Precast concrete plants form wall and floor panels on steel pallets. Between pours, people place heavy magnetic side forms (shutters) on the pallet by hand and stamp their magnets down. This is slow, hard on the back and rarely accurate. They need a three-axis gantry handling manipulator that fetches shutters from an infeed conveyor inside its area, turns them, sets them down, presses their magnets and checks where they lie.

A small firm builds each machine to order for one plant and erects it with a small crew. Halls and floors differ, and nothing can be spread over a long run. It is a middle-priced investment.

The hall is damp, with cement dust and release oil, and works two shifts. The machine stands inside the plant's fence. Losing power or air must drop neither shutter nor lifting axis.

| Need | Target or limit |
|---|---|
| Output | 12 machines a year |
| Shutter | steel, plain sides, 60 × 60 × 3,000 mm, up to 60 kg |
| Magnet knobs | on top, 205 mm each side of the middle; 12 mm stroke, up to 650 N each |
| Pallet | top 660 mm above floor; line needs a 3.5 m wide passage at floor level |
| Area served | 13 m along, 1.7 m each side of the middle |
| Lift over pallet | at least 450 mm under the shutter |
| Turning | at least 150° each way |
| Speed | 2 m/s along, 1.6 m/s across, 0.8 m/s vertical, 75°/s turning |
| Placing | within ±1 mm |
| Space | 18 m long, 5.8 m wide, 3.5 m high, moving parts included |
| Installed mass | at most 5.5 t |
| Longest delivered unit | 6 m |
| Supply | 400 V three-phase, air at 6 bar |

---

**What has to move, and how hard**

I estimate 45 kg for the gripper, 80 kg for the ram with its turning unit, 105 kg for the cross carriage and 760 kg for the bridge. With a 60 kg shutter the moving masses are 185 kg vertical, 290 kg across and 1,050 kg along. I plan for 2 m/s², which reaches full speed in 1.25 s at most.

**Raised runways, not a travelling portal**

A portal on floor rails would put its legs into the moving mass and its guides into the dust. Fixed posts carry two runways 4.8 m apart, with rails about 1.63 m above the floor. The floor braces point inward and leave 3.89 m between their feet.

Each runway is 16 m long, in sections of 2, 5, 5 and 4 m. Five posts stand at 3.3 m pitch. The section is an I of flats, 230 high, with I = 59 × 10⁶ mm⁴. With the carriage at one side, that runway carries about 6.3 kN. In the one bay without a knee brace it sags 6,300 × 3,300³ / (48 × 210,000 × 59 × 10⁶) = 0.4 mm.

Floors differ, so each saddle stands on four M16 levelling bolts, and the brace flanges have slots with 10 mm of setting each way.

**Guiding a wide bridge that must not jam**

Wheels with side rollers are cheaper, but their play eats into ±1 mm. I use size 35 profile rails with wiped blocks. These tolerate little misalignment, so:

- the bridge rests on rubber mounts, squeezed from 25 to 20 mm;
- the left foot floats across on short guides, and the right foot locates;
- two 16 mm dowels, 180 mm apart, keep the bridge square. I estimate 5.6 kN m in a brake stop with the carriage at one end, or 31 kN a dowel and 155 MPa in shear. The model's soft ISO 2338 pins can yield at that; hardened ISO 8734 ones must replace them.

Driving one side only would put the force 4.8 m from the other rail, on blocks 750 mm apart. Both sides therefore get a rack and motor, coupled by the controller.

**One closed box for the bridge**

The ram hangs 316 mm from the bridge's middle: 185 × 9.81 × 0.316 = 570 N m of twist. An open I-beam is soft in torsion; a 370 × 250 × 8 tube is not. Under 290 kg at mid-span it sags about 0.16 mm.

**Axis forces**

| Axis | Needed at 2 m/s², rotors left out | Drive, rated / peak | Top speed |
|---|---|---|---|
| Along | 1,050 × 2 = 2.1 kN | 2.4 / 7.2 kN, two 3.2 kW servos, 7:1 | 2.5 m/s |
| Across | 290 × 2 = 0.6 kN | 1.0 / 3.1 kN, 2 kW, 7:1 | 2 m/s |
| Vertical | 185 × 11.8 = 2.2 kN | 3.0 / 9.0 kN, 3.2 kW, 10:1 | 1 m/s |
| Turning | 60 × 3² / 12 = 45 kg m²; 90°/s in 0.5 s takes 141 N m | 190 / 500 N m, 0.75 kW, 221:1 | 90°/s |

The turning reducer is rated at 250 N m. Its supplier must confirm the 500 N m peak.

The vertical brake holds 20 × 10 / 0.03 = 6.7 kN against 1.8 kN of weight. Clear of the pallet, the ram cap's tail ends the travel on two rubber bumpers. They are rated for the slow zone's speed, not for a free fall. So a screwed pin locks the ram to the carriage while anyone cleans or works under it. It must hold the drive's 9.0 kN peak on top of the weight: 10.8 kN, 13 mm from the lug that carries the pin, or 140 N m. That puts 300 MPa on the 16.9 mm core of an M20 thread. S235 would bend, so the pin is of quenched and tempered 42CrMo4, which yields above 650 MPa.

The ram is locked with its grip pads 1.14 m above the floor. Ten turns take the pin from its lug on the ram into a block on the carriage, and a nut secures it in either place. It lies 2.01 m up, so a step is needed.

**Stopping before the ends**

Buffers for full speed would be long. Cams instead mark the last 680, 500 and 120 mm of the three travels, where the safety controller allows 1, 0.5 and 0.25 m/s. The buffers then see ½ × 1,050 × 1² = 525 J along, on two rated 1 kJ each, and 36 J across, on three cones of 15 J. The rotors add about a tenth. Vertically it is ½ × 370 × 0.25² = 12 J with the rotor, all that the single upper bumper is rated for. As the masses are estimates, it needs a larger one. I estimate 610, 440 and 90 mm to brake from full speed; this needs testing.

**Holding a plain steel bar**

A lifting magnet would not centre the shutter. Two pairs of jaws do, each side driven by an 80 mm cylinder. Equal forces would leave the middle undefined, so the right jaw shuts on a stop screw with 2.8 kN and the left clamps with 2.5 kN.

In a brake stop the ram slows at about (6,670 − 1,815) / (2 × 185) = 13 m/s², taking the rotor's inertia as equal to the load's. The shutter then pulls 60 × 22.9 = 1.4 kN. Serrated pads hold 2 × 0.5 × 2.5 = 2.5 kN, but only 1.5 kN at an oily friction of 0.3.

The clamp works 134 mm below its cylinder: 2,500 × 0.134 = 335 N m on a jaw. Two thirds falls on the nearer roller block, which is rated 990 N m. One-way rod locks hold the jaws if air fails. Two 40 mm cylinders press the knobs with 750 N each.

**Ground seats without a long mill**

Rails and racks need straight shoulders up to 5 m long. Milling them from the solid needs a long-bed machine. I weld on strips and grind their flanks with the seats, in one holding. That still takes a grinder with a 5 m bed, and a shop that has one must be found.

| Pieces | Material | Process at 12 a year |
|---|---|---|
| Posts, braces, runways, bridge, ram | S235 | sawn and laser-cut, welded, painted; seats ground |
| Ram cap | S355 | laser-cut, welded |
| Drive plates, mount bars, fingers | S235, zinc plated | laser-cut, drilled or bored |
| Carriage plate | S235 | laser-cut, ground both faces |
| Trough and trays | galvanised DX51D | laser-cut, folded in short lengths |
| Head plate, tool plate, gear case | aluminium 6061-T6 | laser-cut or milled, jig-drilled |
| Turning gears | 42CrMo4 | hobbed, induction hardened |
| Ram's lock pin | 42CrMo4, quenched and tempered | turned, thread cut, zinc plated |
| Knob cones | acetal | turned |
| Rubber mounts | NBR | cut from sheet |

No piece needs a mould or die of its own. Guides, racks, motors, gearboxes, reducer, cylinders, valves, sensors and chains are bought.

**Lines to a turning head**

A chain outboard of the runway would widen the machine, so its trough sits above the right runway, its middle 50 mm outside the rail's. A second chain lies in a tray on the bridge and a third stands beside the ram. Air and bus pass through the hollow reducer. A swivel keeps the hose untwisted, and the bus cable takes the twist. A laser scanner on the carriage checks the shutters from 0.97 m above, within its range; its accuracy has yet to be specified.

**Erection and service**

1. Anchor posts and floor braces; lay, join and level the runways; tighten the knee braces.
2. Fit rails, racks, blocks and lower mounts.
3. Lower the bridge, complete with rails and upper bars, onto four sleeves.
4. Fit the carriage with the ram, then the turning unit and gripper.
5. Lay the chains and lines.

The gripper comes off on four screws and two dowels. Cartridges grease the pinions through felt wheels.

**Check against the brief**

| Target | Verdict |
|---|---|
| 12 a year | met in method: no dedicated moulds or dies |
| Shutter, 60 kg | met with clean pads. Oily ones hold 1.5 against 1.4 kN, which leaves nothing for a stop in all axes at once: to be tested |
| Knobs | met: 750 N; 25 of 40 mm stroke used |
| Pallet and passage | met: shutter underside reaches 510 mm; 3.89 m clear |
| Area | met with the shutter along the line: 14.86 m along; 1.88 m left and 1.99 m right. Lying across, it passes the posts only within about 0.75 m of the middle, which the controller must watch. The buyer must still say where the infeed conveyor lies, and how high |
| Lift | met: 550 mm |
| Turning | met: 185° each way |
| Speeds | met by gearing: 2.5, 2 and 1 m/s, 90°/s |
| ±1 mm | not shown: 10 K of warming lengthens 13 m of rack by 1.6 mm, and 2.3 arcminutes of turning move a shutter's end by 1 mm. A heat correction and the sum of all play must be worked out; then to be tested |
| Space | met: 16.2 × 5.2 × 3.16 m, ram raised; 17.9 m long with a shutter held lengthwise at both ends of travel. The width holds only while the controller keeps a crosswise shutter between the posts |
| Mass | met by estimate: under 5 t; to be weighed |
| Longest unit | met: 5 m |
| Supply | met: 400 V drives, cylinders sized for 6 bar |
| Loss of power or air | not met: clogged, oily pads let the shutter slip as the brakes close. Brakes and rod locks provided; to be tested |
| Middle price | not costed; to be priced before release |

One weak spot I can't accept: clogged, oily pads (friction 0.17) hold only 0.85 kN and slip in a brake stop, so cleaning is a duty. Before release the gripper also needs catches that spring in under the lifted shutter and stay there without air. Their shape, what draws them back, the room they need beside the shutter and the mass they add must still be worked out; the model doesn't have them.

Weak spots still open: The racks lie open. The fence keeps people off but not cement dust, so covers must be designed. Rails, racks and seats are bare steel in a damp hall; their rust protection and their life in two shifts must be worked out. Turning has no hard stop, only the controller's limit on an absolute encoder. Cutting the swing to 160° each way would make room for a fixed stop, which must be added.

design.py (build123d, millimetres) builds the pieces and their assembly, and ends with product, the parts list, where each made piece names the folder of its shop programs. Its other words: bodies: what moves as one, the first standing still; joins: how the copies of a body hold; joints: a tree, each at 0 in the pose drawn; stops: copies that meet at the end of a range; loops: pins that close a linkage; couples: gears, screws, belts and cables; springs: their two ends; cables: drawn only; order: each copy with the way it comes from, and how far; show: about six seconds of the product at work; stands: false if it is held, hung or bolted down; mounted: what a wall, door or bench holds; yearly: how many are made in a year; spec: the ratings, loads, sizes and flows of such a product; drives: what moves each axis; tools: tool points with their payload; tolerances: datums, sizes and fits that matter, by piece. Part 1 of 6:

FILE: design.py
"""Gantry shuttering robot: a bridge on two runways, a cross carriage, a ram and a turning gripper."""
import math
from contextlib import contextmanager

from build123d import *


# ---------------------------------------------------------------- standard parts
CLEAR = {4: 4.5, 5: 5.5, 6: 6.6, 8: 9, 10: 11, 12: 13.5, 16: 17.5, 20: 22}  # ISO 273, medium
PITCH = {4: 0.7, 5: 0.8, 6: 1, 8: 1.25, 10: 1.5, 12: 1.75, 16: 2, 20: 2.5, 24: 3}
CORE = {4: 3.3, 5: 4.2, 6: 5, 8: 6.8, 10: 8.5, 12: 10.2, 16: 14, 24: 21}  # tap drills
CAP_HEAD = {4: 7, 5: 8.5, 6: 10, 8: 13, 10: 16, 12: 18}  # ISO 4762
HEXAGON = {6: (10, 4, 5.2), 10: (16, 6.4, 8.4), 12: (18, 7.5, 10.8), 16: (24, 10, 14.8), 20: (30, 12.5, 18)}  # across flats, head, nut
BUTTON_HEAD = {5: (9.5, 2.75), 6: (10.5, 3.3)}  # ISO 7380
WASHER_10, WASHER_16 = (10.5, 20, 2), (17, 30, 3)  # ISO 7089
FLANGE_BOLT, FLANGE_BOLT_HEAD = (12, 30), (26, 2, 16, 11.5)  # DIN 6921: the flange and its thickness, across flats, height
DOWEL, TOOL_DOWEL, SPLICE_DOWEL, DOWEL_PRESS = (6, 20), (10, 20), (10, 30), 0.02  # ISO 2338, pressed into one piece and sliding in the other
FLANGE_PIN_PLAY = 0.02  # ISO 2338 h8, in the H7 hole of the tool flange
SLOT_PLAY, SLOT_TRAVEL, SLOT_DEEP = 0.03, 2, 11  # a dowel that only clocks a piece stands in a slot, which points at the pin or pilot that centres it
EYE_THREAD = 17  # DIN 580, M10
SUNK_HEAD = 2.24  # ISO 10642: head diameter over thread diameter
LEAD_IN = 0.5  # chamfer of bores, spigots and shaft ends
EDGE_BREAK = 0.3  # chamfer of the cut edges that a hand meets
SPIGOT_PLAY = 0.04  # comes off the spigot's diameter
BALL_PLAY = 0.05  # between the parts of a bought guide or drive

# Runway sections, bridge and ram are stress relieved and straightened to 0.3 after welding. All seats of one weldment, and the flanks
# of its shoulders, are then ground in one holding. The shoulders are welded strips, as no mill takes these lengths
GROUND = 0.5  # comes off each seat and flank
SHOULDER_H, PLUG_WELD, PLUG_WELD_PITCH = 5, 10, 250

# Profile rails and their blocks, ISO 12090
RAIL_35 = dict(w=34, h=29, screw=8, head=14, sunk=12, pitch=80)
RAIL_25 = dict(w=23, h=22, screw=6, head=11, sunk=9, pitch=60)
ROLLER_RAIL_25 = dict(w=23, h=23.6, screw=6, head=11, sunk=9, pitch=30)
BLOCK_35 = dict(rail=RAIL_35, w=70, h=55, long=112, lift=7.5, holes=(50, 50), screw=8, deep=12)
FLANGED_35 = dict(rail=RAIL_35, w=100, h=48, long=112, lift=7.5, holes=(62, 82), screw=10, deep=18)
BLOCK_25 = dict(rail=RAIL_25, w=48, h=40, long=84, lift=5.5, holes=(35, 35), screw=6, deep=9)
ROLLER_25 = dict(rail=ROLLER_RAIL_25, w=48, h=40, long=114, lift=5.5, holes=(50, 35), screw=6, deep=8)  # 990 Nm static in pitch and yaw

# Racks and pinions, 20 degrees
X_MESH = dict(module=10 / math.pi, teeth=24, face=28, bar=29, screw=8, head=14, sunk=12, edge=9, pitch=250)
YZ_MESH = dict(module=2, teeth=30, face=23, bar=24, screw=6, head=11, sunk=7, edge=8, pitch=125)
PRESSURE_ANGLE, BACKLASH = 20, 0.1
X_RACK_TEETH, Y_RACK_TEETH, Z_RACK_TEETH = 150, 238, 120
SPLINE, PINION_SHOULDER = dict(d=25, module=1.25, teeth=18), 35  # DIN 5480; 70 MPa on its flanks at 270 Nm
SPLINE_PLAY, SPLINE_RELIEF = 0.03, 0.2  # it centres on its flanks, in a 9H/8f fit; tips and roots stand clear
END_WASHER = (36, 6)
FELT_D, FELT_LIFT, FELT_FACE = 40, 12, 22

# Servo motors with brake and absolute encoder, and their planetary gearboxes
MOTOR_130 = dict(frame=130, long=230, flange=12, pilot=110, circle=145, screw=8, shaft=24, out=50, key=(8, 3))
MOTOR_100 = dict(frame=100, long=175, flange=12, pilot=95, circle=115, screw=8, shaft=19, out=40, key=(6, 2.5))
MOTOR_80 = dict(frame=80, long=165, flange=8, pilot=70, circle=90, screw=5, shaft=19, out=35, key=(6, 2.5))
MOTOR_PILOT_H = 3
POWER_SOCKET, ENCODER_SOCKET, SIGNAL_SOCKET = 23, 17, 12  # M23, M17 and M12, so that no plug fits a socket of another kind
SOCKET_OUT, SOCKET_GAP, SOCKET_BACK = 14, 40, 50
PLUG_RING, PLUG_L, PLUG_GRIP = 2, 46, 8
GEARBOX_115 = dict(motor=MOTOR_130, d=115, body=100, long=140, pilot=70, circle=100, screw=8)
GEARBOX_80 = dict(motor=MOTOR_100, d=80, body=55, long=85, pilot=50, circle=70, screw=6)
GEARBOX_PILOT_H = 4
X_SHOULDER, Y_SHOULDER, Z_SHOULDER = 25, 24, 50  # from a gearbox's face to its pinion
X_RATIO, Y_RATIO, Z_RATIO, REDUCER_RATIO = 7, 7, 10, 59  # the loads come to 10, 13, 1 and 6 times the rotors' inertia

# ---------------------------------------------------------------- posts
SPAN = 4800
POST_PITCH = 3300
KNEE_WAYS = (-1, -1, 1, 1, 1)
POST_Y = [POST_PITCH * (k - 1) for k in range(len(KNEE_WAYS))]
POST, POST_WALL, POST_R, POST_TOP = 150, 6, 12, 1295
BASE, BASE_T, ANCHOR_GRID, VENT = 290, 20, 226, 25
POST_HEAD, POST_HEAD_T, STUD_GRID = 240, 15, 190
GUSSET_T, GUSSET_GAP, GUSSET_TOE = 10, 110, 12
BASE_GUSSET, HEAD_GUSSET = (65, 180), (40, 120)
PAD, PAD_T, PAD_PITCH, PAD_ROWS = (160, 270), 20, 35, 7
BRACE_FLANGE, BRACE_FLANGE_T, BRACE_BOLT_GAP = (160, 200), 15, 124
BRACE_BOLTS = [(side * BRACE_BOLT_GAP / 2, 2 * k * PAD_PITCH) for side in (-1, 1) for k in (-1, 0, 1)]
BRACE_SLOT, BRACE_SETTING = 15, 10  # slots let a brace follow the levelled runway, or the floor, so far up and down
BRACE, BRACE_WALL, BRACE_R = 80, 5, 8
BRACE_START = POST / 2 + PAD_T + BRACE_FLANGE_T
STRUT_Z, STRUT_ANGLE = 470, 60
KNEE_Z, KNEE_ANGLE = 800, 45
STRUT_FOOT, STRUT_FOOT_T, STRUT_ANCHORS = (160, 210), 15, 144
SADDLE, SADDLE_T = 240, 20
CLAMP_IN, CLAMP_T, CLAMP_PLAY = 60, 25, 1
CLAMP_HEEL, CLAMP_RELIEF = 7, 2
CLAMP, SMALL_CLAMP = (55, 230), (45, 110)

# ---------------------------------------------------------------- runways
RUNWAY_START = -4300
SECTIONS = (2000, 5000, 5000, 4000)
RUNWAY_L = sum(SECTIONS)
SECTION_ENDS = [RUNWAY_START + sum(SECTIONS[:k]) for k in range(len(SECTIONS) + 1)]
RUNWAY_UNDER, RUNWAY_TOP, FLANGE_W = 1400, 1630, 150
TOP_FLANGE_T, WEB_T, LOW_FLANGE_T = 20, 10, 12  # the I section is welded from bright flats
WEB_H = RUNWAY_TOP - RUNWAY_UNDER - TOP_FLANGE_T - LOW_FLANGE_T
SPLICE_W, SPLICE_T, SPLICE_LOW, SPLICE_CORNER = 170, 20, 1350, 15
SPLICE_BOLTS = [(x, z) for z in (1572, 1508, 1444, 1378) for x in (-50, 50)]
SPLICE_PINS = [(68, 1540), (70, 1365)]  # on each side of the web; reamed through both plates, with the ground seats in line
X_SEAT_Z, X_SEAT_OUT = RUNWAY_TOP - GROUND, 20
X_RAIL_L, X_RAIL_COUNT, X_RAIL_START = 2640, 6, 60  # no joint of a rail or rack lies on a splice
X_RACK_L, X_RACK_COUNT, X_RACK_START = X_RACK_TEETH * math.pi * X_MESH["module"], 10, 750
X_RAIL_Y = [RUNWAY_START + X_RAIL_START + (k + 0.5) * X_RAIL_L for k in range(X_RAIL_COUNT)]
X_RACK_Y = [RUNWAY_START + X_RACK_START + (k + 0.5) * X_RACK_L for k in range(X_RACK_COUNT)]
X_LAND = (RAIL_35["w"] / 2, FLANGE_W / 2 - X_MESH["bar"])  # carries the shoulder between rail and rack
X_PITCH_LINE = FLANGE_W / 2 - X_MESH["module"]  # inward from the rail
X_RACK_SCREWS = FLANGE_W / 2 - X_MESH["bar"] + X_MESH["edge"]
END_STOP_Z, END_STOP_T, X_BUFFER_Z, X_BUFFER = (1480, 1755), 20, 1705, (80, 120)
END_RIB, END_RIB_T = [(0, 1480), (30, 1480), (70, 1540), (70, 1610), (20, 1755), (0, 1755)], 20  # for 25 kN from the buffer
END_EARTH, RUNWAY_EARTH = (50, 1640), (55, 4045)
X_CAM, X_CAM_OUT, X_CAM_SCREWS = (700, 20, 30), 62, 500
STRUT_L = (STRUT_Z - STRUT_FOOT_T) / math.sin(math.radians(STRUT_ANGLE))
KNEE_L = (RUNWAY_UNDER - SADDLE_T - KNEE_Z) / math.sin(math.radians(KNEE_ANGLE))

# Chain trough over the right runway; x runs outward from the rail
TROUGH_W, TROUGH_H, TROUGH_T, TROUGH_Z, TROUGH_OUT = 128, 92, 2, 1925, 50
TROUGH_L, TROUGH_COUNT, TROUGH_SCREWS = POST_PITCH / 2, 9, 36  # lengths that suit the brake
BRACKET_PITCH, BRACKET_FIRST, BRACKET_SHIFT = TROUGH_L / 2, -3500, 265  # a bracket that would meet a knee brace is shifted
TROUGH_START = BRACKET_FIRST - BRACKET_PITCH / 2
BRACKET_ARM, BRACKET_ARM_T, BRACKET_BOLTS = (-110, 170, 110), 12, (180, 70)
UPRIGHT, UPRIGHT_WALL, UPRIGHT_OUT, SMALL_TUBE_R = 50, 4, 135, 6
SHELF, SHELF_T, SHELF_GUSSET = (-15, 168, 66), 8, (100, 60)
GLIDE_BAR, GLIDE_RAMP, GLIDE_GAP, GLIDE_SCREWS = (25, 1640, 56), (40, 10), 95, (-675, 0, 675)
GLIDE_SLOT = 6  # a bar is fixed at its middle; its outer screws have so much travel, for its tolerance and its growth with heat
FEED_Y, FEED_WINDOW, FEED_Z, FEED_SCREWS = 4160, (160, 40), 32, (230, 36)
FEED_PITCH, FEED_LINES = 20, {1: (6, 12, 12, 12, 10, 10, 8), 0: (6,), -1: (5, 8, 8, 8, 8, 8, 10)}  # the holes of the cable entry, layer by layer
WINDOW_R = 12
FEED_BOX, FEED_BOX_WALL, FEED_SOCKETS = (300, 200, 120), 6, (40, 50)

# ---------------------------------------------------------------- end carriages; x runs inward from the rail
X_WHEELBASE = 750
LOW_BAR, LOW_BAR_T = (100, 900), 20
LOW_BAR_Z = X_SEAT_Z + BLOCK_35["h"]
MOUNT_D, RUBBER_T, MOUNT_CAP_T, MOUNT_CAP_EDGE = 110, 20, 16, 2
RUBBER_FREE = 25  # 55 Shore A; squeezed to RUBBER_T it presses with 12 kN
# Tightened to 65 kN, a sleeve's foot stays shut up to 440 Nm; a buffer's 25 kN put 360 Nm on it
SLEEVE_D, SLEEVE_NOSE, SLEEVE_FLATS, SLEEVE_THREAD = 40, (32, 8), (36, 18), 28
SLEEVE_STUD, SLEEVE_RELIEF = (24, 1.5, 18), (21.6, 3)
BUSH_D, BUSH_SQUEEZE, BUSH_LEAD_IN = 50, 0.2, 2
TOP_BAR_W, TOP_BAR_T, TOP_BAR_BELLY = 88, 25, (100, 130, 165)
TOP_BAR_Z = LOW_BAR_Z + LOW_BAR_T + RUBBER_T
SLEEVE_L = 2 * RUBBER_T + TOP_BAR_T
CROSS_IN, CROSS_GAP, CROSS_RAIL_L, CROSS_SCREWS = 50, 180, 240, 160
SPACER, SPACER_SUNK = (200, 70, BLOCK_35["h"]), 9
FOOT_DOWEL = (16, 100)  # ISO 2338; right foot, spacers and top bar are set square, then drilled and reamed together
X_DRIVE_Y = 245
X_PINION_IN = X_PITCH_LINE + X_MESH["module"] * X_MESH["teeth"] / 2
X_DRIVE_PLATE, X_DRIVE_PLATE_T, X_DRIVE_SCREWS = (-80, 190, 136), 15, (60, 90)
MESH_SETTING = 1  # room in the screw holes to set the backlash

# ---------------------------------------------------------------- bridge
BRIDGE_L, BRIDGE_H, BRIDGE_WALL, BRIDGE_R = 4560, 370, 8, 10
BRIDGE_W = 250
FACE_Y = 400
BRIDGE_Y = FACE_Y + BRIDGE_W / 2
FOOT_Z, FOOT_T = TOP_BAR_Z + TOP_BAR_T + BLOCK_35["h"], 20
FOOT = (-70, 260, 270)
BRIDGE_Z = FOOT_Z + FOOT_T
BRIDGE_TOP = BRIDGE_Z + BRIDGE_H
LIFT_HOLE, LIFT_HOLE_X, LIFT_HOLE_Z = 50, 1190, 2015
END_PLATE_T, END_PLATE_LIP, END_LUG = 20, 8, (305, 1915, 2105)
FOOT_GUSSET, FOOT_GUSSET_T = [(0, 0), (165, 0), (165, 8), (63, 48), (10, 235), (0, 235)], 12
SEAT_L, SEAT_T = 4500, 15
LOW_SEAT_W, TOP_SEAT_Z = 40, (2075, 2190)
Y_RAIL_L, Y_RAIL_Z, Y_PITCH_Z = 4480, (1848, 2172), 2086
Y_RACK_L = Y_RACK_TEETH * math.pi * YZ_MESH["module"]
Y_RACK_X = [(k - 1) * Y_RACK_L for k in range(3)]
RACK_BACK = YZ_MESH["bar"] - YZ_MESH["module"]  # from the pitch line
RACK_SCREWS_BACK = RACK_BACK - YZ_MESH["edge"]
Y_LAND, Y_SHOULDER_W = (Y_PITCH_Z + RACK_BACK, Y_RAIL_Z[1] - RAIL_35["w"] / 2), 10 - GROUND  # between rack and upper rail, with a shoulder for each
BUFFER_Z, BUFFER_D, LONG_POST, SHORT_POST, BUFFER_CONE, BUFFER_TIP, BUFFER_THREAD = (1950, 2010, 2070), 32, 140, 40, 36, 12, 20
BUFFER_FLATS = (27, 24)
Y_CAM, Y_CAM_SCREWS, Y_CAM_Z = (520, 18, 5), (-240, -80, 80, 240), 2132
SPARE_HOLES = [(1600, 1990), (2095, 1990), (2095, 2060)]
TRAY_X, TRAY_W, TRAY_H, TRAY_T, TRAY_Y, TRAY_PITCH = (-2275, 2030), 116, 85, 2, 462, 500
TRAY_L = (TRAY_X[1] - TRAY_X[0]) / 3  # three lengths
TRAY_ENDS = [TRAY_X[1] - k * TRAY_L for k in range(3)]
X_TOW, X_TOW_T, X_TOW_DROP, X_TOW_SCREWS = (2040, 2510, 130), 4, (100, 20), [(x, 2160) for x in (2080, 2160, 2240)]
X_GREASER = (2080, 1900)
CLIP, CLIP_Y, CLIP_PITCH, CLIP_SCREW, CLIP_BORES = (20, 56, 18), 580, 600, 17, ((-15, 12), (0, 8))
BRIDGE_EARTH, LUG_L = (1950, 620), 26

# ---------------------------------------------------------------- carriage; x runs from the ram's axis
RAM_X = 25
LAND_Y = FACE_Y - SEAT_T
SEAT_Y = LAND_Y + GROUND
PLATE_T = 20 - 2 * GROUND
PLATE_BACK = SEAT_Y - FLANGED_35["h"]
PLATE_FRONT = PLATE_BACK - PLATE_T
PLATE_WIDE, PLATE_WAIST, PLATE_NOTCH, PLATE_CORNER = 245, 212, 68, 25
PLATE_LOW, PLATE_WAIST_Z, PLATE_WIDE_Z, PLATE_NOTCH_Z, PLATE_LEFT_TOP, PLATE_RIGHT_TOP = 1755, 2110, 2165, 2370, 2395, 2470
Y_BLOCKS = [(x, z) for x in (-150, 150) for z in Y_RAIL_Z]
Y_BLOCK_SUNK = (18, 11)
STRIKER, STRIKER_Z, STRIKER_SCREWS = (20, 190, 15), 2013, (1932, 1980)
Z_RAIL_GAP = 70
Z_BLOCKS = [(x, z) for x in (-Z_RAIL_GAP / 2, Z_RAIL_GAP / 2) for z in (2080, 2310)]
PINION_R = YZ_MESH["module"] * YZ_MESH["teeth"] / 2
Y_PINION, Y_GEARBOX_WAY = (-136, Y_PITCH_Z - PINION_R), 86
Z_PITCH_X = 85
Z_PINION, Z_PINION_WAY = (Z_PITCH_X + PINION_R, 2355), 70
Y_DRIVE_PLATE, Y_DRIVE_PLATE_T, Y_DRIVE_SCREWS = (140, 128), 12, (110, 108)
Z_DRIVE_PLATE, Z_DRIVE_PLATE_T, Z_DRIVE_SCREWS, Z_DRIVE_SHIFT = (130, 180), 15, (84, 150), 10
FELT_GAP = 0.3
GUARD_X, GUARD_Z, GUARD_DEEP, GUARD_WALL, GUARD_CORNER, GUARD_COVER_T = (93, 230), (2245, 2465), 60, 32, 14, 6
GUARD_SCREWS = [(112, 2260), (200, 2260), (216, 2300), (216, 2410), (200, 2450), (112, 2450)]
GUARD_NOTCH, GUARD_NOTCH_Z = 30, (2290, 2375)
Z_STOP, Z_STOP_SCREWS, BUMPER = (40, 20, 33), 22, (30, 20)
# The lock pin holds the ram on the carriage at Z = 0, against 10.8 kN. Drawn back, its tip stays inside the lug
LOCK_AT, LOCK_BLOCK, LOCK_SCREWS, LOCK_BORE = (108, 2010), (30, 80, 47), 56, (22, 25)
LOCK_LUG, LOCK_PIN, LOCK_HEX, LOCK_BACK = (65, 60, 30), (20, 63), (17, 12), 2
CHAIN_PLATE_X, CHAIN_PLATE_Z, CHAIN_PLATE_T = (-205, -80), (2310, 2615), 15
CHAIN_PLATE_SCREWS, CHAIN_WINDOW, CHAIN_WINDOW_Z = [(x, z) for x in (-185, -100) for z in (2330, 2375)], (80, 56), 2465
Y_TOW_T, Y_TOW_X, Y_TOW_LOW, Y_TOW_SCREWS = 4, (-195, -85), 2270, [(-165, 2295), (-120, 2295), (-142, 2352)]
SCANNER_ARM, SCANNER_ARM_X, SCANNER_ARM_Z, SCANNER_ARM_SCREWS = (70, 60, 4), -107, (1660, 1960), (1845, 1930)
SCANNER, SCANNER_Z, SCANNER_SCREWS, SCANNER_SHIFT = (255, 100, 90), 1736, 56, 17
SCANNER_LASER, SCANNER_CAMERA = (-215, 24), (-50, 44)  # place and diameter of the windows in its floor
IO_BLOCK, IO_AT, IO_SCREWS, IO_PORTS, IO_PORT_H = (40, 112, 28), (-180, 1894), 92, (-30, -15, 0, 15, 30), 16
GREASER_AT, GREASER_D, GREASER_H = (170, 1975), 75, 135
GREASER_ANGLE, GREASER_OUT, GREASER_SCREWS, GREASER_DROP = (60, 50, 75, 4), 48, 36, 33
Y_SWITCH, Z_SWITCH, GREASE_WAY = (-75, Y_CAM_Z), (0, 2230), (130, 1930)
SWITCH_L, SWITCH_GAP = 60, 3
CARRIAGE_EARTH, RAM_EARTH = (-225, 2360), (-35, 2370)

# ---------------------------------------------------------------- ram; x and y run from its axis
RAM, RAM_WALL, RAM_R, RAM_Z = 120, 6, 10, (1890, 2990)
RAM_SEAT_T, RAM_SEAT_X = 10, (-60, 90)
RAM_BACK = RAM / 2 + RAM_SEAT_T - GROUND
RAM_Y = PLATE_FRONT - BLOCK_25["h"] - RAM_BACK
RAM_MID = sum(RAM_Z) / 2
Z_RAIL_L = 1080
Z_RACK_L = Z_RACK_TEETH * math.pi * YZ_MESH["module"]
Z_RACK_Z = RAM_Z[1] - Z_RACK_L / 2
Z_RACK_PINS = 690
Z_LAND, Z_SHOULDER_H = ((Z_RAIL_GAP + RAIL_25["w"]) / 2, Z_PITCH_X - RACK_BACK), 4  # between the right rail and the rack
Z_CAM, Z_CAM_SCREWS = (140, 18, 5), (-55, 55)
RAM_CAP_T, RAM_CAP_BACK, RAM_CAP_TAIL, EYE_GAP = 20, 136, 110, 64
RAM_CAP_ROOM = 13  # the carriage's cables run at least so far behind the cap's tail, which comes down past them
RAM_FLANGE_T, RAM_TAB, RAM_BUMPER_Y = 20, (20, 105), 89
RAM_CABLE_HOLE, RAM_CABLE_Z, GROMMET_WALL, GROMMET_LIP = 40, 2430, 2, (4, 3)
RAM_BOX, RAM_BOX_Z, RAM_BOX_SCREWS, RAM_WIRE_HOLE = (115, 120, 50), 2550, (80, 90), 20
REGULATOR_Z, REGULATOR_SCREWS, AIR_VALVE, AIR_VALVE_Z, AIR_VALVE_SCREWS = 2010, 48, (104, 150, 52), 1920, 80
VALVE_LEAD = (-34, 1956)
Z_TOW_T, Z_TOW_W, Z_TOW_SCREWS = 6, 56, (-30, 30)
LOOP_W, LOOP_H, LOOP_R, LOOP_Y, LOOP_Z, LOOP_RUNG = 40, 26, 65, -47, (1700, 1820), 28  # short chain beside the neck
LOOP_PLATE_T, LOOP_LUG, LOOP_SCREWS = 6, 12, [(y, 1915) for y in (-35, 15)]

# ---------------------------------------------------------------- rotary unit
NECK_D, NECK_WALL, NECK_LOW, NECK_WINDOW, NECK_WINDOW_Z = 90, 6, 1545, 40, 1625
NECK_FLANGE, NECK_FLANGE_T, NECK_SCREWS, NECK_PILOT, NECK_PILOT_H, NECK_PLAY, NECK_BORE = 120, 16, 94, 60, 4, 0.15, 44
NECK_TOP, NECK_DOWELS = RAM_Z[0] - RAM_FLANGE_T, [(25, -50), (25, 50)]
GEAR_MODULE, SMALL_TEETH, LARGE_TEETH, GEAR_FACE = 2, 24, 90, 16
GEAR_GAP, MOTOR_ANGLE = GEAR_MODULE * (SMALL_TEETH + LARGE_TEETH) / 2, -72
MOTOR_AT = (GEAR_GAP * math.cos(math.radians(MOTOR_ANGLE)), GEAR_GAP * math.sin(math.radians(MOTOR_ANGLE)))
CASE_R, CASE_NOSE_R, CASE_H, CASE_FLOOR, CASE_POCKET_R, CASE_NOSE_POCKET_R = 110, 58, 40, 15, 95, 36
LID_T, LID_CIRCLE, LID_SCREW_ANGLES, LID_DOWEL_ANGLES = 15, 205, (-155, -105, -55, 55, 105, 155), (-80, 130)
ADAPTER_H, ADAPTER_BORE, ADAPTER_SPIGOT, ADAPTER_SPIGOT_H = 30, 56, 66, 4
PINION_HUB_D, PINION_L, PINION_SET_Z, KEY_ROOM = 36, 62, 46, 0.3
REDUCER = dict(flange=196, flange_t=15, body=160, high=65, pilot=120, circle=176, screws=8, output=144, bore=32, hub=70, hub_pilot=44, hub_circle=57)
TOOL_FLANGE, TOOL_CIRCLE, TOOL_PILOT, TOOL_RECESS, TOOL_SCREWS = 160, 125, 80, 8, 6  # ISO 9409-1-125-6-M10, with its pin hole on +x
CASE_Z = NECK_LOW - LID_T - CASE_H
GEAR_LIFT = 19  # over the reducer's face
CABLE_TUBE, CABLE_TUBE_COLLAR, CABLE_TUBE_PLAY, CABLE_TUBE_TAPER = (30, 24, 95), (36, 3), 0.06, 2
HEAD_TURN = 8

# ---------------------------------------------------------------- head; x runs across the shutter, y along it
TOOL_Z = CASE_Z - REDUCER["high"]
TOOL_PLATE, TOOL_PLATE_T, TOOL_SPIGOT_H, TOOL_SUNK, TOOL_BORE, TOOL_GROOVE = (160, 250), 20, 4, (18, 11), 40, (32, 14)
HEAD_SCREWS = (100, 224)  # between cylinders and fingers, where a driver reaches them from below
SWIVEL_D, SWIVEL_H, SWIVEL_OUT, SWIVEL_STUD = 14, 28, (16, 8), (8, 12)
HEAD_TOP = TOOL_Z - TOOL_PLATE_T
HEAD_PLATE, HEAD_PLATE_T, HEAD_SHOULDER, HEAD_TIP, HEAD_EAR = (220, 536), 20, 180, 90, 40
HEAD_UNDER = HEAD_TOP - HEAD_PLATE_T
# The right jaw shuts against its stop screw with 2.8 kN, and is the datum. The left one clamps with 2.5 kN, and has stroke in hand.
# Serrated pads then hold 2.5 kN (friction 0.5; 1.5 kN at 0.3, oiled) against the 1.4 kN of 60 kg when the Z brake stops a descent.
# The clamp puts 335 Nm on a jaw, and 225 Nm at most on one of its blocks. A one-way spring lock lets each rod shut, and holds it until the opening air frees it.
JAW_Y, JAW_X, JAW_RAIL_L, JAW_OPEN, JAW_SPARE = 150, 60, 280, 22, 3
JAW_PAD, JAW_PAD_T, JAW_KEY, GROOVE_PLAY, FINGER_SCREWS = (70, 50), 15, 3, 0.3, (38, 68)
FINGER_T, FINGER_TOP = 20, HEAD_UNDER - ROLLER_25["h"] - JAW_PAD_T + JAW_KEY
FINGER_X, FINGER_TIP_X, FINGER_Z = (24, 80), (40, 58), (1240, 1195, 1125)
GRIP_PAD_D, GRIP_Z = 20, 1143
TIE_T, TIE_L, TIE_Z, TIE_SCREWS_Z = 12, 330, (1240, 1318), (1258, 1298)
JAW_CYLINDER = dict(side=96, long=120, rod=20, stroke=JAW_OPEN + JAW_SPARE, screws=72)  # ISO 21287, bore 80, with its rod lock
JAW_CYLINDER_X, JAW_CYLINDER_Y, JAW_CYLINDER_DROP, JAW_STOP_Y = 48, 50, 108, 18
JAW_BRACKET, JAW_BRACKET_SCREWS, JAW_BRACKET_MID = (80, 160, 14), (42, 60), 15
PUSH_CYLINDER = dict(side=54, long=85, rod=16, stroke=40, screws=38)  # ISO 21287, bore 40
PUSHER_Y, PUSH_STUD, PUSH_PITCH, PUSH_NUT_ROOM = 205, 19, 1.25, 6  # the rod ends in M10 x 1.25, as ISO 21287 has it
CONE_D, CONE_H, CONE_BARREL, CONE_TIP, CONE_THREAD, CONE_Z = 76, 84, 46, 24, 20, 1287
HOOD, HOOD_DEEP, HOOD_T, HOOD_CORNER, HOOD_Z = 230, 44, 3, 32, 1437
HOOD_SCREWS, HOOD_SCREWS_Z, HOOD_PLATE, HOOD_PLATE_T, HOOD_PLATE_SCREWS = (48, 50), 1377, (76, 96), 10, 24
VALVES, VALVES_Y, VALVES_SCREWS = (130, 56, 56), 156, (112, 138)
HEAD_SWITCH_Y = 254
SHUTTER, SHUTTER_WALL, SHUTTER_TOP, KNOB, KNOB_Y = (60, 3000, 60), 4, 1170, (26, 20), (700, 1250)
KNOB_STEM, KNOB_TRAVEL, KNOB_SPRING, MAGNET_L = 12, 12, (22, 19, 17), 100

# ---------------------------------------------------------------- energy chains
WIDE_LINK = dict(pitch=100, h=56, w=120, cheek=4, bar=30, end=90, lift=8, flex=47)
LIGHT_LINK = dict(pitch=56, h=50, w=96, cheek=4, bar=18, end=65, lift=3, flex=38)
LANE, LAYER = 15, 8  # between the cables in a chain
LINK_PIN, LINK_PLAY, LINK_SAG, END_FLOOR, END_SCREWS = 12, 0.2, 3, 5, 44
# Straight links from the fixed end, links in the bend, and the lean of each link from there to the moving end.
X_CHAIN = dict(link=WIDE_LINK, run=57, bend=4, lean=[0] + [6.5 * math.cos(math.pi * k / 25) for k in range(4, 28)], hinges=(1, 14, 27, 40, *range(53, 63), 74))
Y_CHAIN = dict(link=LIGHT_LINK, run=19, bend=8, lean=[0] * 8 + [0.5 * k for k in range(10)], hinges=(1, 8, 14, *range(20, 33), 38))
Z_CHAIN = dict(link=LIGHT_LINK, run=6, bend=7, lean=[0] * 5, hinges=(1, *range(3, 15)))
X_CHAIN_AT = (SPAN / 2 + TROUGH_OUT, 3880, TROUGH_Z + TROUGH_T + WIDE_LINK["h"] / 2)
Y_CHAIN_AT = (-14, TRAY_Y, BRIDGE_TOP + TRAY_T + LIGHT_LINK["h"] / 2)
Z_CHAIN_AT = (RAM_X - 152, PLATE_FRONT - CHAIN_PLATE_T - LIGHT_LINK["h"] / 2, 2569)

X_RANGE = (RUNWAY_START + X_BUFFER[1] + LOW_BAR[1] / 2 - BRIDGE_Y, RUNWAY_START + RUNWAY_L - X_BUFFER[1] - LOW_BAR[1] / 2 - BRIDGE_Y)
Y_RANGE = (-BRIDGE_L / 2 + LONG_POST + BUFFER_CONE + STRIKER[2] + PLATE_WAIST - RAM_X, BRIDGE_L / 2 - SHORT_POST - BUFFER_CONE - PLATE_WAIST - RAM_X)
Z_RANGE = (PLATE_NOTCH_Z + BUMPER[1] - RAM_Z[1], 100)
Z_STOP_Z = RAM_Z[0] + BUMPER[1] + Z_RANGE[1] + Z_STOP[1] / 2
# A cam covers the last 680 of X, 500 of Y and 120 of Z. On it the safety controller allows 1, 0.5 and 0.25 m/s, which the buffers take
# (570, 40 and 11 J). An axis that is faster gets its brakes; from full speed, with 50 ms of delay, they need 610, 440 and 90.
CAM_LAP = 20  # a cam still covers its switch at the buffer
X_CAM_Y = [BRIDGE_Y + X_DRIVE_Y + end - way * (X_CAM[0] / 2 - CAM_LAP) for way, end in zip((-1, 1), X_RANGE)]
Y_CAM_X = [RAM_X + Y_SWITCH[0] + end - way * (Y_CAM[0] / 2 - CAM_LAP) for way, end in zip((-1, 1), Y_RANGE)]
Z_CAM_Z = [Z_SWITCH[1] - end + way * (Z_CAM[0] / 2 - CAM_LAP) for way, end in zip((-1, 1), Z_RANGE)]
C_SWING = 185
SHOW_DROP = 4
SET_DOWN = 2 * SHOW_DROP * LIGHT_LINK["pitch"]

ON_FLOOR = (Align.CENTER, Align.CENTER, Align.MIN)
HANGING = (Align.CENTER, Align.CENTER, Align.MAX)


# ================================================================ patterns and features
def grid(dx, dy, about=(0, 0)):
    return [(about[0] + i * dx / 2, about[1] + j * dy / 2) for i in (-1, 1) for j in (-1, 1)]


def pair(gap):
    return (-gap / 2, gap / 2)


def polar(r, angle, about=(0, 0)):
    return (about[0] + r * math.cos(math.radians(angle)), about[1] + r * math.sin(math.radians(angle)))


def ring(d, count=4, first=45, about=(0, 0)):
    return [polar(d / 2, first + 360 * k / count, about) for k in range(count)]


def row(length, pitch):
    """As many places as fit into a length, about its middle."""
    count = round(length / pitch)
    return [(k - (count - 1) / 2) * pitch for k in range(count)]


def holes(points, d):
    """Round holes in the sketch that is being drawn."""
    with Locations(*points):
        Circle(d / 2, mode=Mode.SUBTRACT)


def drilled(face, points, d, deep):
    with Locations(*[face.location * Pos(*p) for p in points]):
        Cylinder(d / 2, deep, align=HANGING, mode=Mode.SUBTRACT)


def dowel_slot(at, centred_at, d, low, high):
    """A slot that holds a dowel sideways only."""
    with BuildSketch(level(low), mode=Mode.PRIVATE) as slot:
        with Locations(at):
            SlotCenterToCenter(SLOT_TRAVEL, d + SLOT_PLAY, rotation=math.degrees(math.atan2(at[1] - centred_at[1], at[0] - centred_at[0])))
    extrude(slot.sketch, amount=high - low, dir=(0, 0, 1), mode=Mode.SUBTRACT)


def tapped(face, points, d, deep):
    """Blind threads, drilled three pitches deeper."""
    drilled(face, points, d, deep)
    drilled(face, points, CORE[d], deep + 3 * PITCH[d])


def countersunk(face, points, d, deep):
    """Through holes for ISO 10642 screws."""
    drilled(face, points, CLEAR[d], deep)
    with Locations(*[face.location * Pos(*p) for p in points]):
        Cone(CLEAR[d] / 2, SUNK_HEAD * d / 2, (SUNK_HEAD * d - CLEAR[d]) / 2, align=HANGING, mode=Mode.SUBTRACT)


def counterbored(face, points, d, sunk, deep):
    """Through holes for cap screws; sunk is the diameter and depth of the head's room."""
    drilled(face, points, CLEAR[d], deep)
    drilled(face, points, *sunk)


def ground_lanes(lanes, length, top):
    """Takes the grinding stock off a flat, in lanes (from, to) that run along y."""
    for near, far in lanes:
        with Locations(((near + far) / 2, 0, top)):
            Box(far - near, length, GROUND, align=HANGING, mode=Mode.SUBTRACT)


def level(z):
    return Plane.XY.offset(z)


def underside(z=0):
    """The face that looks down; its y runs against the piece's."""
    return Plane((0, 0, z), x_dir=(1, 0, 0), z_dir=(0, 0, -1))


def rims(builder, d, *heights):
    """The round edges of one diameter at the given heights."""
    circles = builder.edges().filter_by(GeomType.CIRCLE)
    return [e for e in circles if abs(2 * e.radius - d) < 0.001 and any(abs(e.arc_center.Z - z) < 0.001 for z in heights)]


def steps(rows, play=0, mode=Mode.ADD):
    """Diameters (d, from, to) along z."""
    for d, low, high in rows:
        with Locations((0, 0, low - play)):
            Cylinder(d / 2 + play, high - low + 2 * play, align=ON_FLOOR, mode=mode)


def keyed(d, key, low, high, play=0, mode=Mode.ADD):
    """A parallel key, or its way, on the +x side of a shaft."""
    with Locations((0, 0, low)):
        Box(d / 2 + key[1] + 4 * play, key[0] + play, high - low, align=(Align.MIN, Align.CENTER, Align.MIN), mode=mode)


def spanner_flats(across, low, high):
    with Locations(*[(x, 0, low) for x in pair(2 * across)]):
        Box(across, 2 * across, high - low, align=ON_FLOOR, mode=Mode.SUBTRACT)


def splined(low, high, play=0, relief=0, mode=Mode.ADD):
    """A pinion's spline on its shaft, or its room in the pinion; the flanks are drawn straight"""
    r, m, step = SPLINE["d"] / 2, SPLINE["module"], 360 / SPLINE["teeth"]
    root, tip = r - 1.2 * m, r - 0.1 * m
    wider = play / 2 / (math.pi * m) - (0.35 - 0.15) * relief / (tip - root)  # in pitches, a side
    tooth = mirrored([(-0.35 - wider, root + relief), (-0.15 - wider, tip + relief)])
    with BuildSketch(level(low), mode=Mode.PRIVATE) as section:
        outline([polar(radius, (k + share) * step) for k in range(SPLINE["teeth"]) for share, radius in tooth])
    extrude(section.sketch, amount=high - low, mode=mode)


def outline(points):
    """A polygon in the sketch that is being drawn, whichever way round its points run."""
    area = sum(a[0] * b[1] - b[0] * a[1] for a, b in zip(points, [*points[1:], points[0]]))
    Polygon(*(points if area > 0 else points[::-1]), align=None)


def mirrored(half):
    return [*half, *[(-x, y) for x, y in reversed(half)]]


def fold(a, b, high, t):
    """Bends a flange up along the edge a to b of a sheet that lies to its left; the inside radius is t."""
    along = Vector(*b) - Vector(*a)
    with BuildSketch(Plane(a, x_dir=along.cross(Vector(0, 0, 1)), z_dir=-along), mode=Mode.PRIVATE) as section:
        with Locations((0, 2 * t)):
            Circle(2 * t)
            Circle(t, mode=Mode.SUBTRACT)
        Rectangle(2 * t, 2 * t, align=Align.MIN, mode=Mode.INTERSECT)
        with Locations((t, 2 * t)):
            Rectangle(t, high - 2 * t, align=Align.MIN)
    extrude(section.sketch, amount=along.length, dir=along.normalized())


def window(face, size, deep, more=0, mode=Mode.SUBTRACT):
    """A rounded cable window, so much larger all round."""
    with BuildSketch(face, mode=Mode.PRIVATE) as shape:
        RectangleRounded(size[0] + 2 * more, size[1] + 2 * more, WINDOW_R + more)
    extrude(shape.sketch, amount=-deep, mode=mode)


def box_section(w, h, wall, r, plane=Plane.XY):
    with BuildSketch(plane, mode=Mode.PRIVATE) as section:
        RectangleRounded(w, h, r)
        RectangleRounded(w - 2 * wall, h - 2 * wall, r - wall, mode=Mode.SUBTRACT)
    return section.sketch


def gear_outline(module, teeth):
    """Involute teeth; the first one lies on +x."""
    r = module * teeth / 2
    base, root, tip = r * math.cos(math.radians(PRESSURE_ANGLE)), r - 1.25 * module, r + module

    def unwound(radius):
        angle = math.acos(min(base / radius, 1))
        return math.degrees(math.tan(angle) - angle)

    def half(radius):
        return 90 / teeth - math.degrees(BACKLASH / 2 / r) + unwound(r) - unwound(radius)

    foot = max(base, root)
    with BuildLine(mode=Mode.PRIVATE) as tooth:
        for side in (-1, 1):
            ThreePointArc(*[polar(radius, side * half(radius)) for radius in (foot, (foot + tip) / 2, tip)])
            if foot > root:
                Line(polar(root, side * half(foot)), polar(foot, side * half(foot)))
        ThreePointArc(polar(tip, -half(tip)), polar(tip, 0), polar(tip, half(tip)))
        Line(polar(root, half(foot)), polar(root, 360 / teeth - half(foot)))
    with BuildSketch(mode=Mode.PRIVATE) as wheel:
        make_face([edge.rotate(Axis.Z, 360 * k / teeth) for k in range(teeth) for edge in tooth.edges()])
    return wheel.sketch


def tip_radius(mesh):
    return mesh["module"] * (mesh["teeth"] + 2) / 2


def felt_reach(mesh):
    return tip_radius(mesh) + FELT_GAP + FELT_D / 2


# ================================================================ the lie of the energy chains
def chain_turns(chain, rolled=0):
    """The angle at each hinge, once the loop has rolled so many links toward the fixed end."""
    first = chain["run"] - rolled
    lean = [0] * (chain["run"] + chain["bend"] - 1) + chain["lean"]
    return [(180 / chain["bend"] if first <= k < first + chain["bend"] else 0) + now - before for k, (before, now) in enumerate(zip([0, *lean], lean))]


def chain_places(chain, fixed_end):
    """The place of each link and, last, of the moving end."""
    x = z = heading = 0
    found = []
    for turn in chain_turns(chain):
        heading += turn
        found.append(fixed_end * Pos(x, 0, z) * Rot(0, -heading, 0))
        x, z = polar(chain["link"]["pitch"], heading, (x, z))
    return [*found, fixed_end * Pos(x, 0, z) * Rot(0, -180, 0)]


def end_screws(link, way):
    return [(way * (link["end"] - 15), y) for y in pair(END_SCREWS)]


def spot(place, *point):
    return (place * Pos(*point)).position


X_FIXED = Plane(X_CHAIN_AT, x_dir=(0, -1, 0), z_dir=(0, 0, 1)).location
Y_FIXED = Plane(Y_CHAIN_AT, x_dir=(-1, 0, 0), z_dir=(0, 0, 1)).location
Z_FIXED = Plane(Z_CHAIN_AT, x_dir=(0, 0, 1), z_dir=(0, -1, 0)).location
X_LINKS, Y_LINKS, Z_LINKS = chain_places(X_CHAIN, X_FIXED), chain_places(Y_CHAIN, Y_FIXED), chain_places(Z_CHAIN, Z_FIXED)
X_FIXED_SCREWS, Y_FIXED_SCREWS, Z_FIXED_SCREWS = (
    [spot(end, *p) for p in end_screws(link, -1)] for end, link in ((X_FIXED, WIDE_LINK), (Y_FIXED, LIGHT_LINK), (Z_FIXED, LIGHT_LINK)))
X_TOW_SEAT, Y_TOW_SEAT, Z_TOW_SEAT = (
    [spot(links[-1], *p, link["h"] / 2 + link["lift"]) for p in end_screws(link, 1)]
    for links, link in ((X_LINKS, WIDE_LINK), (Y_LINKS, LIGHT_LINK), (Z_LINKS, LIGHT_LINK)))
TROUGH_Y = [TROUGH_START + k * TROUGH_L for k in range(TROUGH_COUNT)]
FEED_TROUGH_Y = max(y for y in TROUGH_Y if y < FEED_Y)


# ================================================================ posts and braces
def make_base_plate():
    with BuildPart() as plate:
        with BuildSketch():
            RectangleRounded(BASE, BASE, 8)
            holes(grid(ANCHOR_GRID, ANCHOR_GRID), CLEAR[20])
            holes([(0, 0)], VENT)
        extrude(amount=BASE_T)
    return plate.part


def make_post_tube():
    with BuildPart() as tube:
        extrude(box_section(POST, POST, POST_WALL, POST_R), amount=POST_TOP - BASE_T)
    return tube.part


def make_post_head():
    with BuildPart() as plate:
        with BuildSketch():
            RectangleRounded(POST_HEAD, POST_HEAD, 8)
            holes(grid(STUD_GRID, STUD_GRID), CLEAR[16])
        extrude(amount=POST_HEAD_T)
    return plate.part


def gusset(w, h, t):
    with BuildPart() as plate:
        with BuildSketch():
            outline([(0, 0), (w, 0), (w, GUSSET_TOE), (GUSSET_TOE, h), (0, h)])
        extrude(amount=t)
    return plate.part


def make_base_gusset():
    return gusset(*BASE_GUSSET, GUSSET_T)


def make_head_gusset():
    return gusset(*HEAD_GUSSET, GUSSET_T)


def make_brace_pad():
    with BuildPart() as pad:
        with BuildSketch():
            Rectangle(*PAD)
            holes([(x, y) for x in pair(BRACE_BOLT_GAP) for y in row(PAD_ROWS * PAD_PITCH, PAD_PITCH)], 12)
        extrude(amount=PAD_T)
    return pad.part


def make_brace_flange():
    with BuildPart() as plate:
        with BuildSketch():
            RectangleRounded(*BRACE_FLANGE, 5)
            with Locations(*BRACE_BOLTS):
                SlotCenterToCenter(2 * BRACE_SETTING, BRACE_SLOT, rotation=90, mode=Mode.SUBTRACT)
            holes([(0, 0)], VENT)
        extrude(amount=BRACE_FLANGE_T)
    return plate.part


def brace_tube(length, start, end):
    """A square tube along x with a mitre at each end."""
    shift = [BRACE * math.tan(math.radians(mitre)) for mitre in (start, end)]
    with BuildPart() as tube:
        extrude(box_section(BRACE, BRACE, BRACE_WALL, BRACE_R, Plane.YZ.offset(-BRACE)), amount=length + 2 * BRACE)
        with BuildSketch():
            outline([(-shift[0], -BRACE), (length - shift[1], -BRACE), (length + shift[1], BRACE), (shift[0], BRACE)])
        extrude(amount=BRACE, both=True, mode=Mode.INTERSECT)
    return tube.part


def make_strut_tube():
    return brace_tube(STRUT_L, -STRUT_ANGLE, 90 - STRUT_ANGLE)


def make_knee_tube():
    return brace_tube(KNEE_L, KNEE_ANGLE, KNEE_ANGLE - 90)


def make_strut_foot():
    with BuildPart() as plate:
        with BuildSketch():
            RectangleRounded(*STRUT_FOOT, 8)
            holes([(0, y) for y in pair(STRUT_ANCHORS)], CLEAR[20])
        extrude(amount=STRUT_FOOT_T)
    return plate.part


def make_saddle():
    with BuildPart() as plate:
        with BuildSketch():
            RectangleRounded(SADDLE, SADDLE, 8)
            holes(grid(STUD_GRID, STUD_GRID), 16)
        extrude(amount=SADDLE_T)
    return plate.part


def make_knee_head():
    """The saddle's shape, welded to a knee brace."""
    return make_saddle()


def flange_clamp(w, length, bolts, d):
    """A toe clamp: it bears on the runway's lower flange and on its own heel only; x runs from the web, the rebate looks up."""
    with BuildPart() as bar:
        with Locations((CLAMP_IN, 0, 0)):
            Box(w, length, CLAMP_T, align=(Align.MIN, Align.CENTER, Align.MAX))
            Box(FLANGE_W / 2 + CLAMP_PLAY - CLAMP_IN, length, LOW_FLANGE_T, align=(Align.MIN, Align.CENTER, Align.MAX), mode=Mode.SUBTRACT)
            Box(w - CLAMP_HEEL, length, CLAMP_RELIEF, align=(Align.MIN, Align.CENTER, Align.MAX), mode=Mode.SUBTRACT)
        drilled(level(0), [(bolts[0] / 2, y) for y in pair(bolts[1])], CLEAR[d], CLAMP_T)
    return bar.part


def make_clamp_bar():
    return flange_clamp(*CLAMP, (STUD_GRID, STUD_GRID), 16)


def make_bracket_clamp():
    return flange_clamp(*SMALL_CLAMP, BRACKET_BOLTS, 10)


# ================================================================ runways
X_LANES = [(-X_SEAT_OUT, X_LAND[0]), (X_LAND[1], FLANGE_W / 2)]


def top_flange(section, side):
    """x runs inward from the rail, on the left (-1) or the right runway (1), which also has the cams and the feed box's earth."""
    start, end = SECTION_ENDS[section:section + 2]

    def within(points):
        return [(x, side * ((start + end) / 2 - y)) for x, y in points if start < y < end]

    fittings = within([(-X_CAM_OUT, mid + y) for mid in X_CAM_Y for y in pair(X_CAM_SCREWS)] + [(-RUNWAY_EARTH[0], RUNWAY_EARTH[1])])
    with BuildPart() as flat:
        with BuildSketch():
            Rectangle(FLANGE_W, end - start)
            holes(within((0, mid + y) for mid in X_RAIL_Y for y in row(X_RAIL_L, RAIL_35["pitch"])), RAIL_35["screw"])
            holes(within((X_RACK_SCREWS, mid + y) for mid in X_RACK_Y for y in row(X_RACK_L, X_MESH["pitch"])), X_MESH["screw"])
            if side > 0 and fittings:
                holes(fittings, 6)
        extrude(amount=TOP_FLANGE_T)
        ground_lanes(X_LANES, end - start, TOP_FLANGE_T)
    return flat.part


def shoulder(land, length, h=SHOULDER_H):
    """A strip along y that is plug welded on the land between a rail and a rack; both are pushed against it."""
    with BuildPart() as strip:
        with BuildSketch():
            Rectangle(land[1] - land[0], length)
            holes([(0, y) for y in row(length, PLUG_WELD_PITCH)], PLUG_WELD)
        extrude(amount=h)
    return strip.part


def between_splices(length, w, h):
    with BuildPart() as flat:
        Box(w, length - 2 * SPLICE_T, h, align=ON_FLOOR)
    return flat.part


def make_front_top_flange():
    return top_flange(0, 1)


def make_left_front_top_flange():
    return top_flange(0, -1)


def make_middle_top_flange():
    """The rail and rack holes of both middle sections lie alike from either end, so each serves both runways."""
    return top_flange(1, 1)


def make_far_middle_top_flange():
    return top_flange(2, 1)


def make_rear_top_flange():
    return top_flange(3, 1)


def make_left_rear_top_flange():
    return top_flange(3, -1)


def make_front_shoulder():
    return shoulder(X_LAND, SECTIONS[0] - 2 * SPLICE_T)


def make_middle_shoulder():
    return shoulder(X_LAND, SECTIONS[1] - 2 * SPLICE_T)

def make_rear_shoulder():
    return shoulder(X_LAND, SECTIONS[-1] - 2 * SPLICE_T)


def make_front_web():
    return between_splices(SECTIONS[0], WEB_T, WEB_H)


def make_middle_web():
    return between_splices(SECTIONS[1], WEB_T, WEB_H)


def make_rear_web():
    return between_splices(SECTIONS[-1], WEB_T, WEB_H)


def make_front_low_flange():
    return between_splices(SECTIONS[0], FLANGE_W, LOW_FLANGE_T)


def make_middle_low_flange():
    return between_splices(SECTIONS[1], FLANGE_W, LOW_FLANGE_T)


def make_rear_low_flange():
    return between_splices(SECTIONS[-1], FLANGE_W, LOW_FLANGE_T)


def make_splice_plate():
    """y is the height over the runway's underside."""
    low, top = SPLICE_LOW - RUNWAY_UNDER, LOW_FLANGE_T + WEB_H
    with BuildPart() as plate:
        with BuildSketch():
            outline(mirrored([(SPLICE_W / 2, low), (SPLICE_W / 2, top - SPLICE_CORNER), (SPLICE_W / 2 - SPLICE_CORNER, top)]))
            holes([(x, z - RUNWAY_UNDER) for x, z in SPLICE_BOLTS], CLEAR[16])
            holes([(x, z - RUNWAY_UNDER) for x, z in SPLICE_PINS], SPLICE_DOWEL[0] - DOWEL_PRESS)
            holes([(-x, z - RUNWAY_UNDER) for x, z in SPLICE_PINS], SPLICE_DOWEL[0])
        extrude(amount=SPLICE_T)
    return plate.part


def make_end_stop():
    """y is the height over the runway's underside"""
    low, top = (z - RUNWAY_UNDER for z in END_STOP_Z)
    with BuildPart() as plate:
        with BuildSketch():
            with Locations((0, (low + top) / 2)):
                RectangleRounded(SPLICE_W, top - low, 15)
            holes([(x, z - RUNWAY_UNDER) for x, z in SPLICE_BOLTS[:4]], CLEAR[16])
            holes([(0, X_BUFFER_Z - RUNWAY_UNDER)], 12)
            holes([(END_EARTH[0], END_EARTH[1] - RUNWAY_UNDER)], 8)
        extrude(amount=END_STOP_T)
    return plate.part


def make_end_stop_rib():
    with BuildPart() as plate:
        with BuildSketch():
            outline([(out, z - RUNWAY_UNDER) for out, z in END_RIB])
        extrude(amount=END_RIB_T)
    return plate.part


def cam(size, screws, d):
    """Marks the slow zone before a buffer"""
    with BuildPart() as bar:
        Box(*size, align=ON_FLOOR)
        countersunk(level(size[2]), [(x, 0) for x in screws], d, size[2])
    return bar.part


def make_runway_cam():
    return cam(X_CAM, pair(X_CAM_SCREWS), 6)


# ================================================================ chain trough
def make_bracket_arm():
    inner, outer, w = BRACKET_ARM
    with BuildPart() as flat:
        with BuildSketch():
            with Locations(((inner + outer) / 2, 0)):
                Rectangle(outer - inner, w)
            holes(grid(*BRACKET_BOLTS), 10)
            holes([(UPRIGHT_OUT, 0)], CLEAR[10])  # vent
        extrude(amount=BRACKET_ARM_T)
    return flat.part


def make_bracket_upright():
    with BuildPart() as tube:
        extrude(box_section(UPRIGHT, UPRIGHT, UPRIGHT_WALL, SMALL_TUBE_R), amount=TROUGH_Z - SHELF_T - RUNWAY_UNDER)
    return tube.part


def make_bracket_shelf():
    inner, outer, w = SHELF
    with BuildPart() as plate:
        with BuildSketch():
            with Locations(((inner + outer) / 2, 0)):
                RectangleRounded(outer - inner, w, 4)
            holes([(TROUGH_OUT, y) for y in pair(TROUGH_SCREWS)], 6)
        extrude(amount=SHELF_T)
    return plate.part


def make_bracket_gusset():
    return gusset(*SHELF_GUSSET, SHELF_T)


def channel(length, w, h, t, screws):
    """Sheet bent to a U that runs along y from the origin."""
    flat = w / 2 - 2 * t
    with BuildPart() as sheet:
        with BuildSketch():
            Rectangle(2 * flat, length, align=(Align.CENTER, Align.MIN))
            holes(screws, CLEAR[6])
        extrude(amount=t)
        fold((flat, 0), (flat, length), h, t)
        fold((-flat, length), (-flat, 0), h, t)
    return sheet.part


def make_trough():
    seats = (BRACKET_PITCH / 2, TROUGH_L - BRACKET_PITCH / 2 - BRACKET_SHIFT, TROUGH_L - BRACKET_PITCH / 2)
    middles = [(x, TROUGH_L / 2) for x in pair(GLIDE_GAP)]
    with BuildPart() as sheet:
        add(channel(TROUGH_L, TROUGH_W, TROUGH_H, TROUGH_T, [(0, seat + y) for seat in seats for y in pair(TROUGH_SCREWS)] + middles))
        with BuildSketch():
            with Locations(*[(x, middle + y) for x, middle in middles for y in GLIDE_SCREWS if y]):
                SlotCenterToCenter(GLIDE_SLOT, CLEAR[6], rotation=90)
        extrude(amount=TROUGH_T, mode=Mode.SUBTRACT)
    return sheet.part


def make_feed_trough():
    """Holds the chain's fixed end; the cables leave through its outer wall"""
    wall = Plane((TROUGH_W / 2, FEED_Y - FEED_TROUGH_Y, FEED_Z), x_dir=(0, 1, 0), z_dir=(1, 0, 0))
    with BuildPart() as sheet:
        add(make_trough())
        drilled(level(TROUGH_T), [(p.X - X_CHAIN_AT[0], p.Y - FEED_TROUGH_Y) for p in X_FIXED_SCREWS], CLEAR[6], TROUGH_T)
        window(wall, FEED_WINDOW, TROUGH_T)
        drilled(wall, grid(*FEED_SCREWS), CLEAR[6], TROUGH_T)
    return sheet.part


# ================================================================ end carriages
X_BLOCK_SCREWS = [p for y in pair(X_WHEELBASE) for p in grid(*BLOCK_35["holes"], (0, y))]
CROSS_BLOCK_SCREWS = [p for y in pair(CROSS_GAP) for p in grid(*BLOCK_35["holes"], (CROSS_IN, y))]
CROSS_RAIL_SCREWS = [(CROSS_IN + x, y) for x in pair(CROSS_SCREWS) for y in pair(CROSS_GAP)]
FOOT_DOWELS = [(CROSS_IN, y) for y in pair(CROSS_GAP)]


def make_low_bar():
    """Holes toward both ends let one bar take the drive on either runway."""
    with BuildPart() as bar:
        with BuildSketch():
            RectangleRounded(*LOW_BAR, 10)
            holes([(0, y) for y in pair(X_WHEELBASE)], SLEEVE_STUD[0])
            holes([p for y in pair(2 * X_DRIVE_Y) for p in grid(*X_DRIVE_SCREWS, (0, y))], CLEAR[10] + 2 * MESH_SETTING)
        extrude(amount=LOW_BAR_T)
        countersunk(level(LOW_BAR_T), X_BLOCK_SCREWS, BLOCK_35["screw"], LOW_BAR_T)
    return bar.part


def make_top_bar():
    belly, flat, run = TOP_BAR_BELLY
    with BuildPart() as bar:
        with BuildSketch():
            SlotCenterToCenter(X_WHEELBASE, TOP_BAR_W, rotation=90)
            outline([(TOP_BAR_W / 2, -run), (belly, -flat), (belly, flat), (TOP_BAR_W / 2, run)])
            holes([(0, y) for y in pair(X_WHEELBASE)], BUSH_D)
            holes(CROSS_BLOCK_SCREWS, CLEAR[8])
            holes(FOOT_DOWELS, FOOT_DOWEL[0] - DOWEL_PRESS)
        extrude(amount=TOP_BAR_T)
    return bar.part


def make_rubber_pad():
    """Drawn at its free thickness."""
    with BuildPart() as pad:
        with BuildSketch():
            Circle(MOUNT_D / 2)
            holes([(0, 0)], SLEEVE_D + 1)
        extrude(amount=RUBBER_FREE)
    return pad.part


def make_mount_sleeve():
    """Screwed into the low bar; its nose finds the bush as the bridge comes down, and its length sets the squeeze on the pads"""
    (stud, _, stud_l), (relief, relief_l), (nose, nose_l), (across, flats_l) = SLEEVE_STUD, SLEEVE_RELIEF, SLEEVE_NOSE, SLEEVE_FLATS
    with BuildPart() as sleeve:
        with BuildSketch(Plane.XZ):
            outline([(0, -stud_l), (stud / 2, -stud_l), (stud / 2, -relief_l), (relief / 2, -relief_l), (relief / 2, 0), (SLEEVE_D / 2, 0),
                     (SLEEVE_D / 2, SLEEVE_L - nose_l), (nose / 2, SLEEVE_L), (0, SLEEVE_L)])
        revolve(axis=Axis.Z)
        chamfer(rims(sleeve, stud, -stud_l), 2 * LEAD_IN)
        spanner_flats(across, SLEEVE_L - flats_l, SLEEVE_L)
        tapped(level(SLEEVE_L), [(0, 0)], 12, SLEEVE_THREAD)
    return sleeve.part


def make_mount_cap():
    with BuildPart() as cap:
        Cylinder(MOUNT_D / 2, MOUNT_CAP_T, align=ON_FLOOR)
        chamfer(rims(cap, MOUNT_D, MOUNT_CAP_T), MOUNT_CAP_EDGE)
        countersunk(level(MOUNT_CAP_T), [(0, 0)], 12, MOUNT_CAP_T)
    return cap.part


def make_foot_spacer():
    """Stands in for the cross guide on the side that locates the bridge."""
    with BuildPart() as block:
        Box(*SPACER, align=ON_FLOOR)
        with Locations(*[(x, 0, SPACER[2]) for x in pair(CROSS_SCREWS)]):
            CounterBoreHole(CLEAR[8] / 2, (CAP_HEAD[8] + 2) / 2, SPACER_SUNK)
        tapped(level(SPACER[2]), grid(*BLOCK_35["holes"]), 8, 16)
        drilled(level(SPACER[2]), [(0, 0)], FOOT_DOWEL[0], SPACER[2])
    return block.part


def gearbox_seat(builder, gearbox, t, about=(0, 0)):
    """The gearbox stands on top; its screws are sunk into the underside."""
    drilled(level(t), [about], gearbox["pilot"], t)
    chamfer(rims(builder, gearbox["pilot"], t), LEAD_IN)
    countersunk(underside(), [(x, -y) for x, y in ring(gearbox["circle"], about=about)], gearbox["screw"], t)
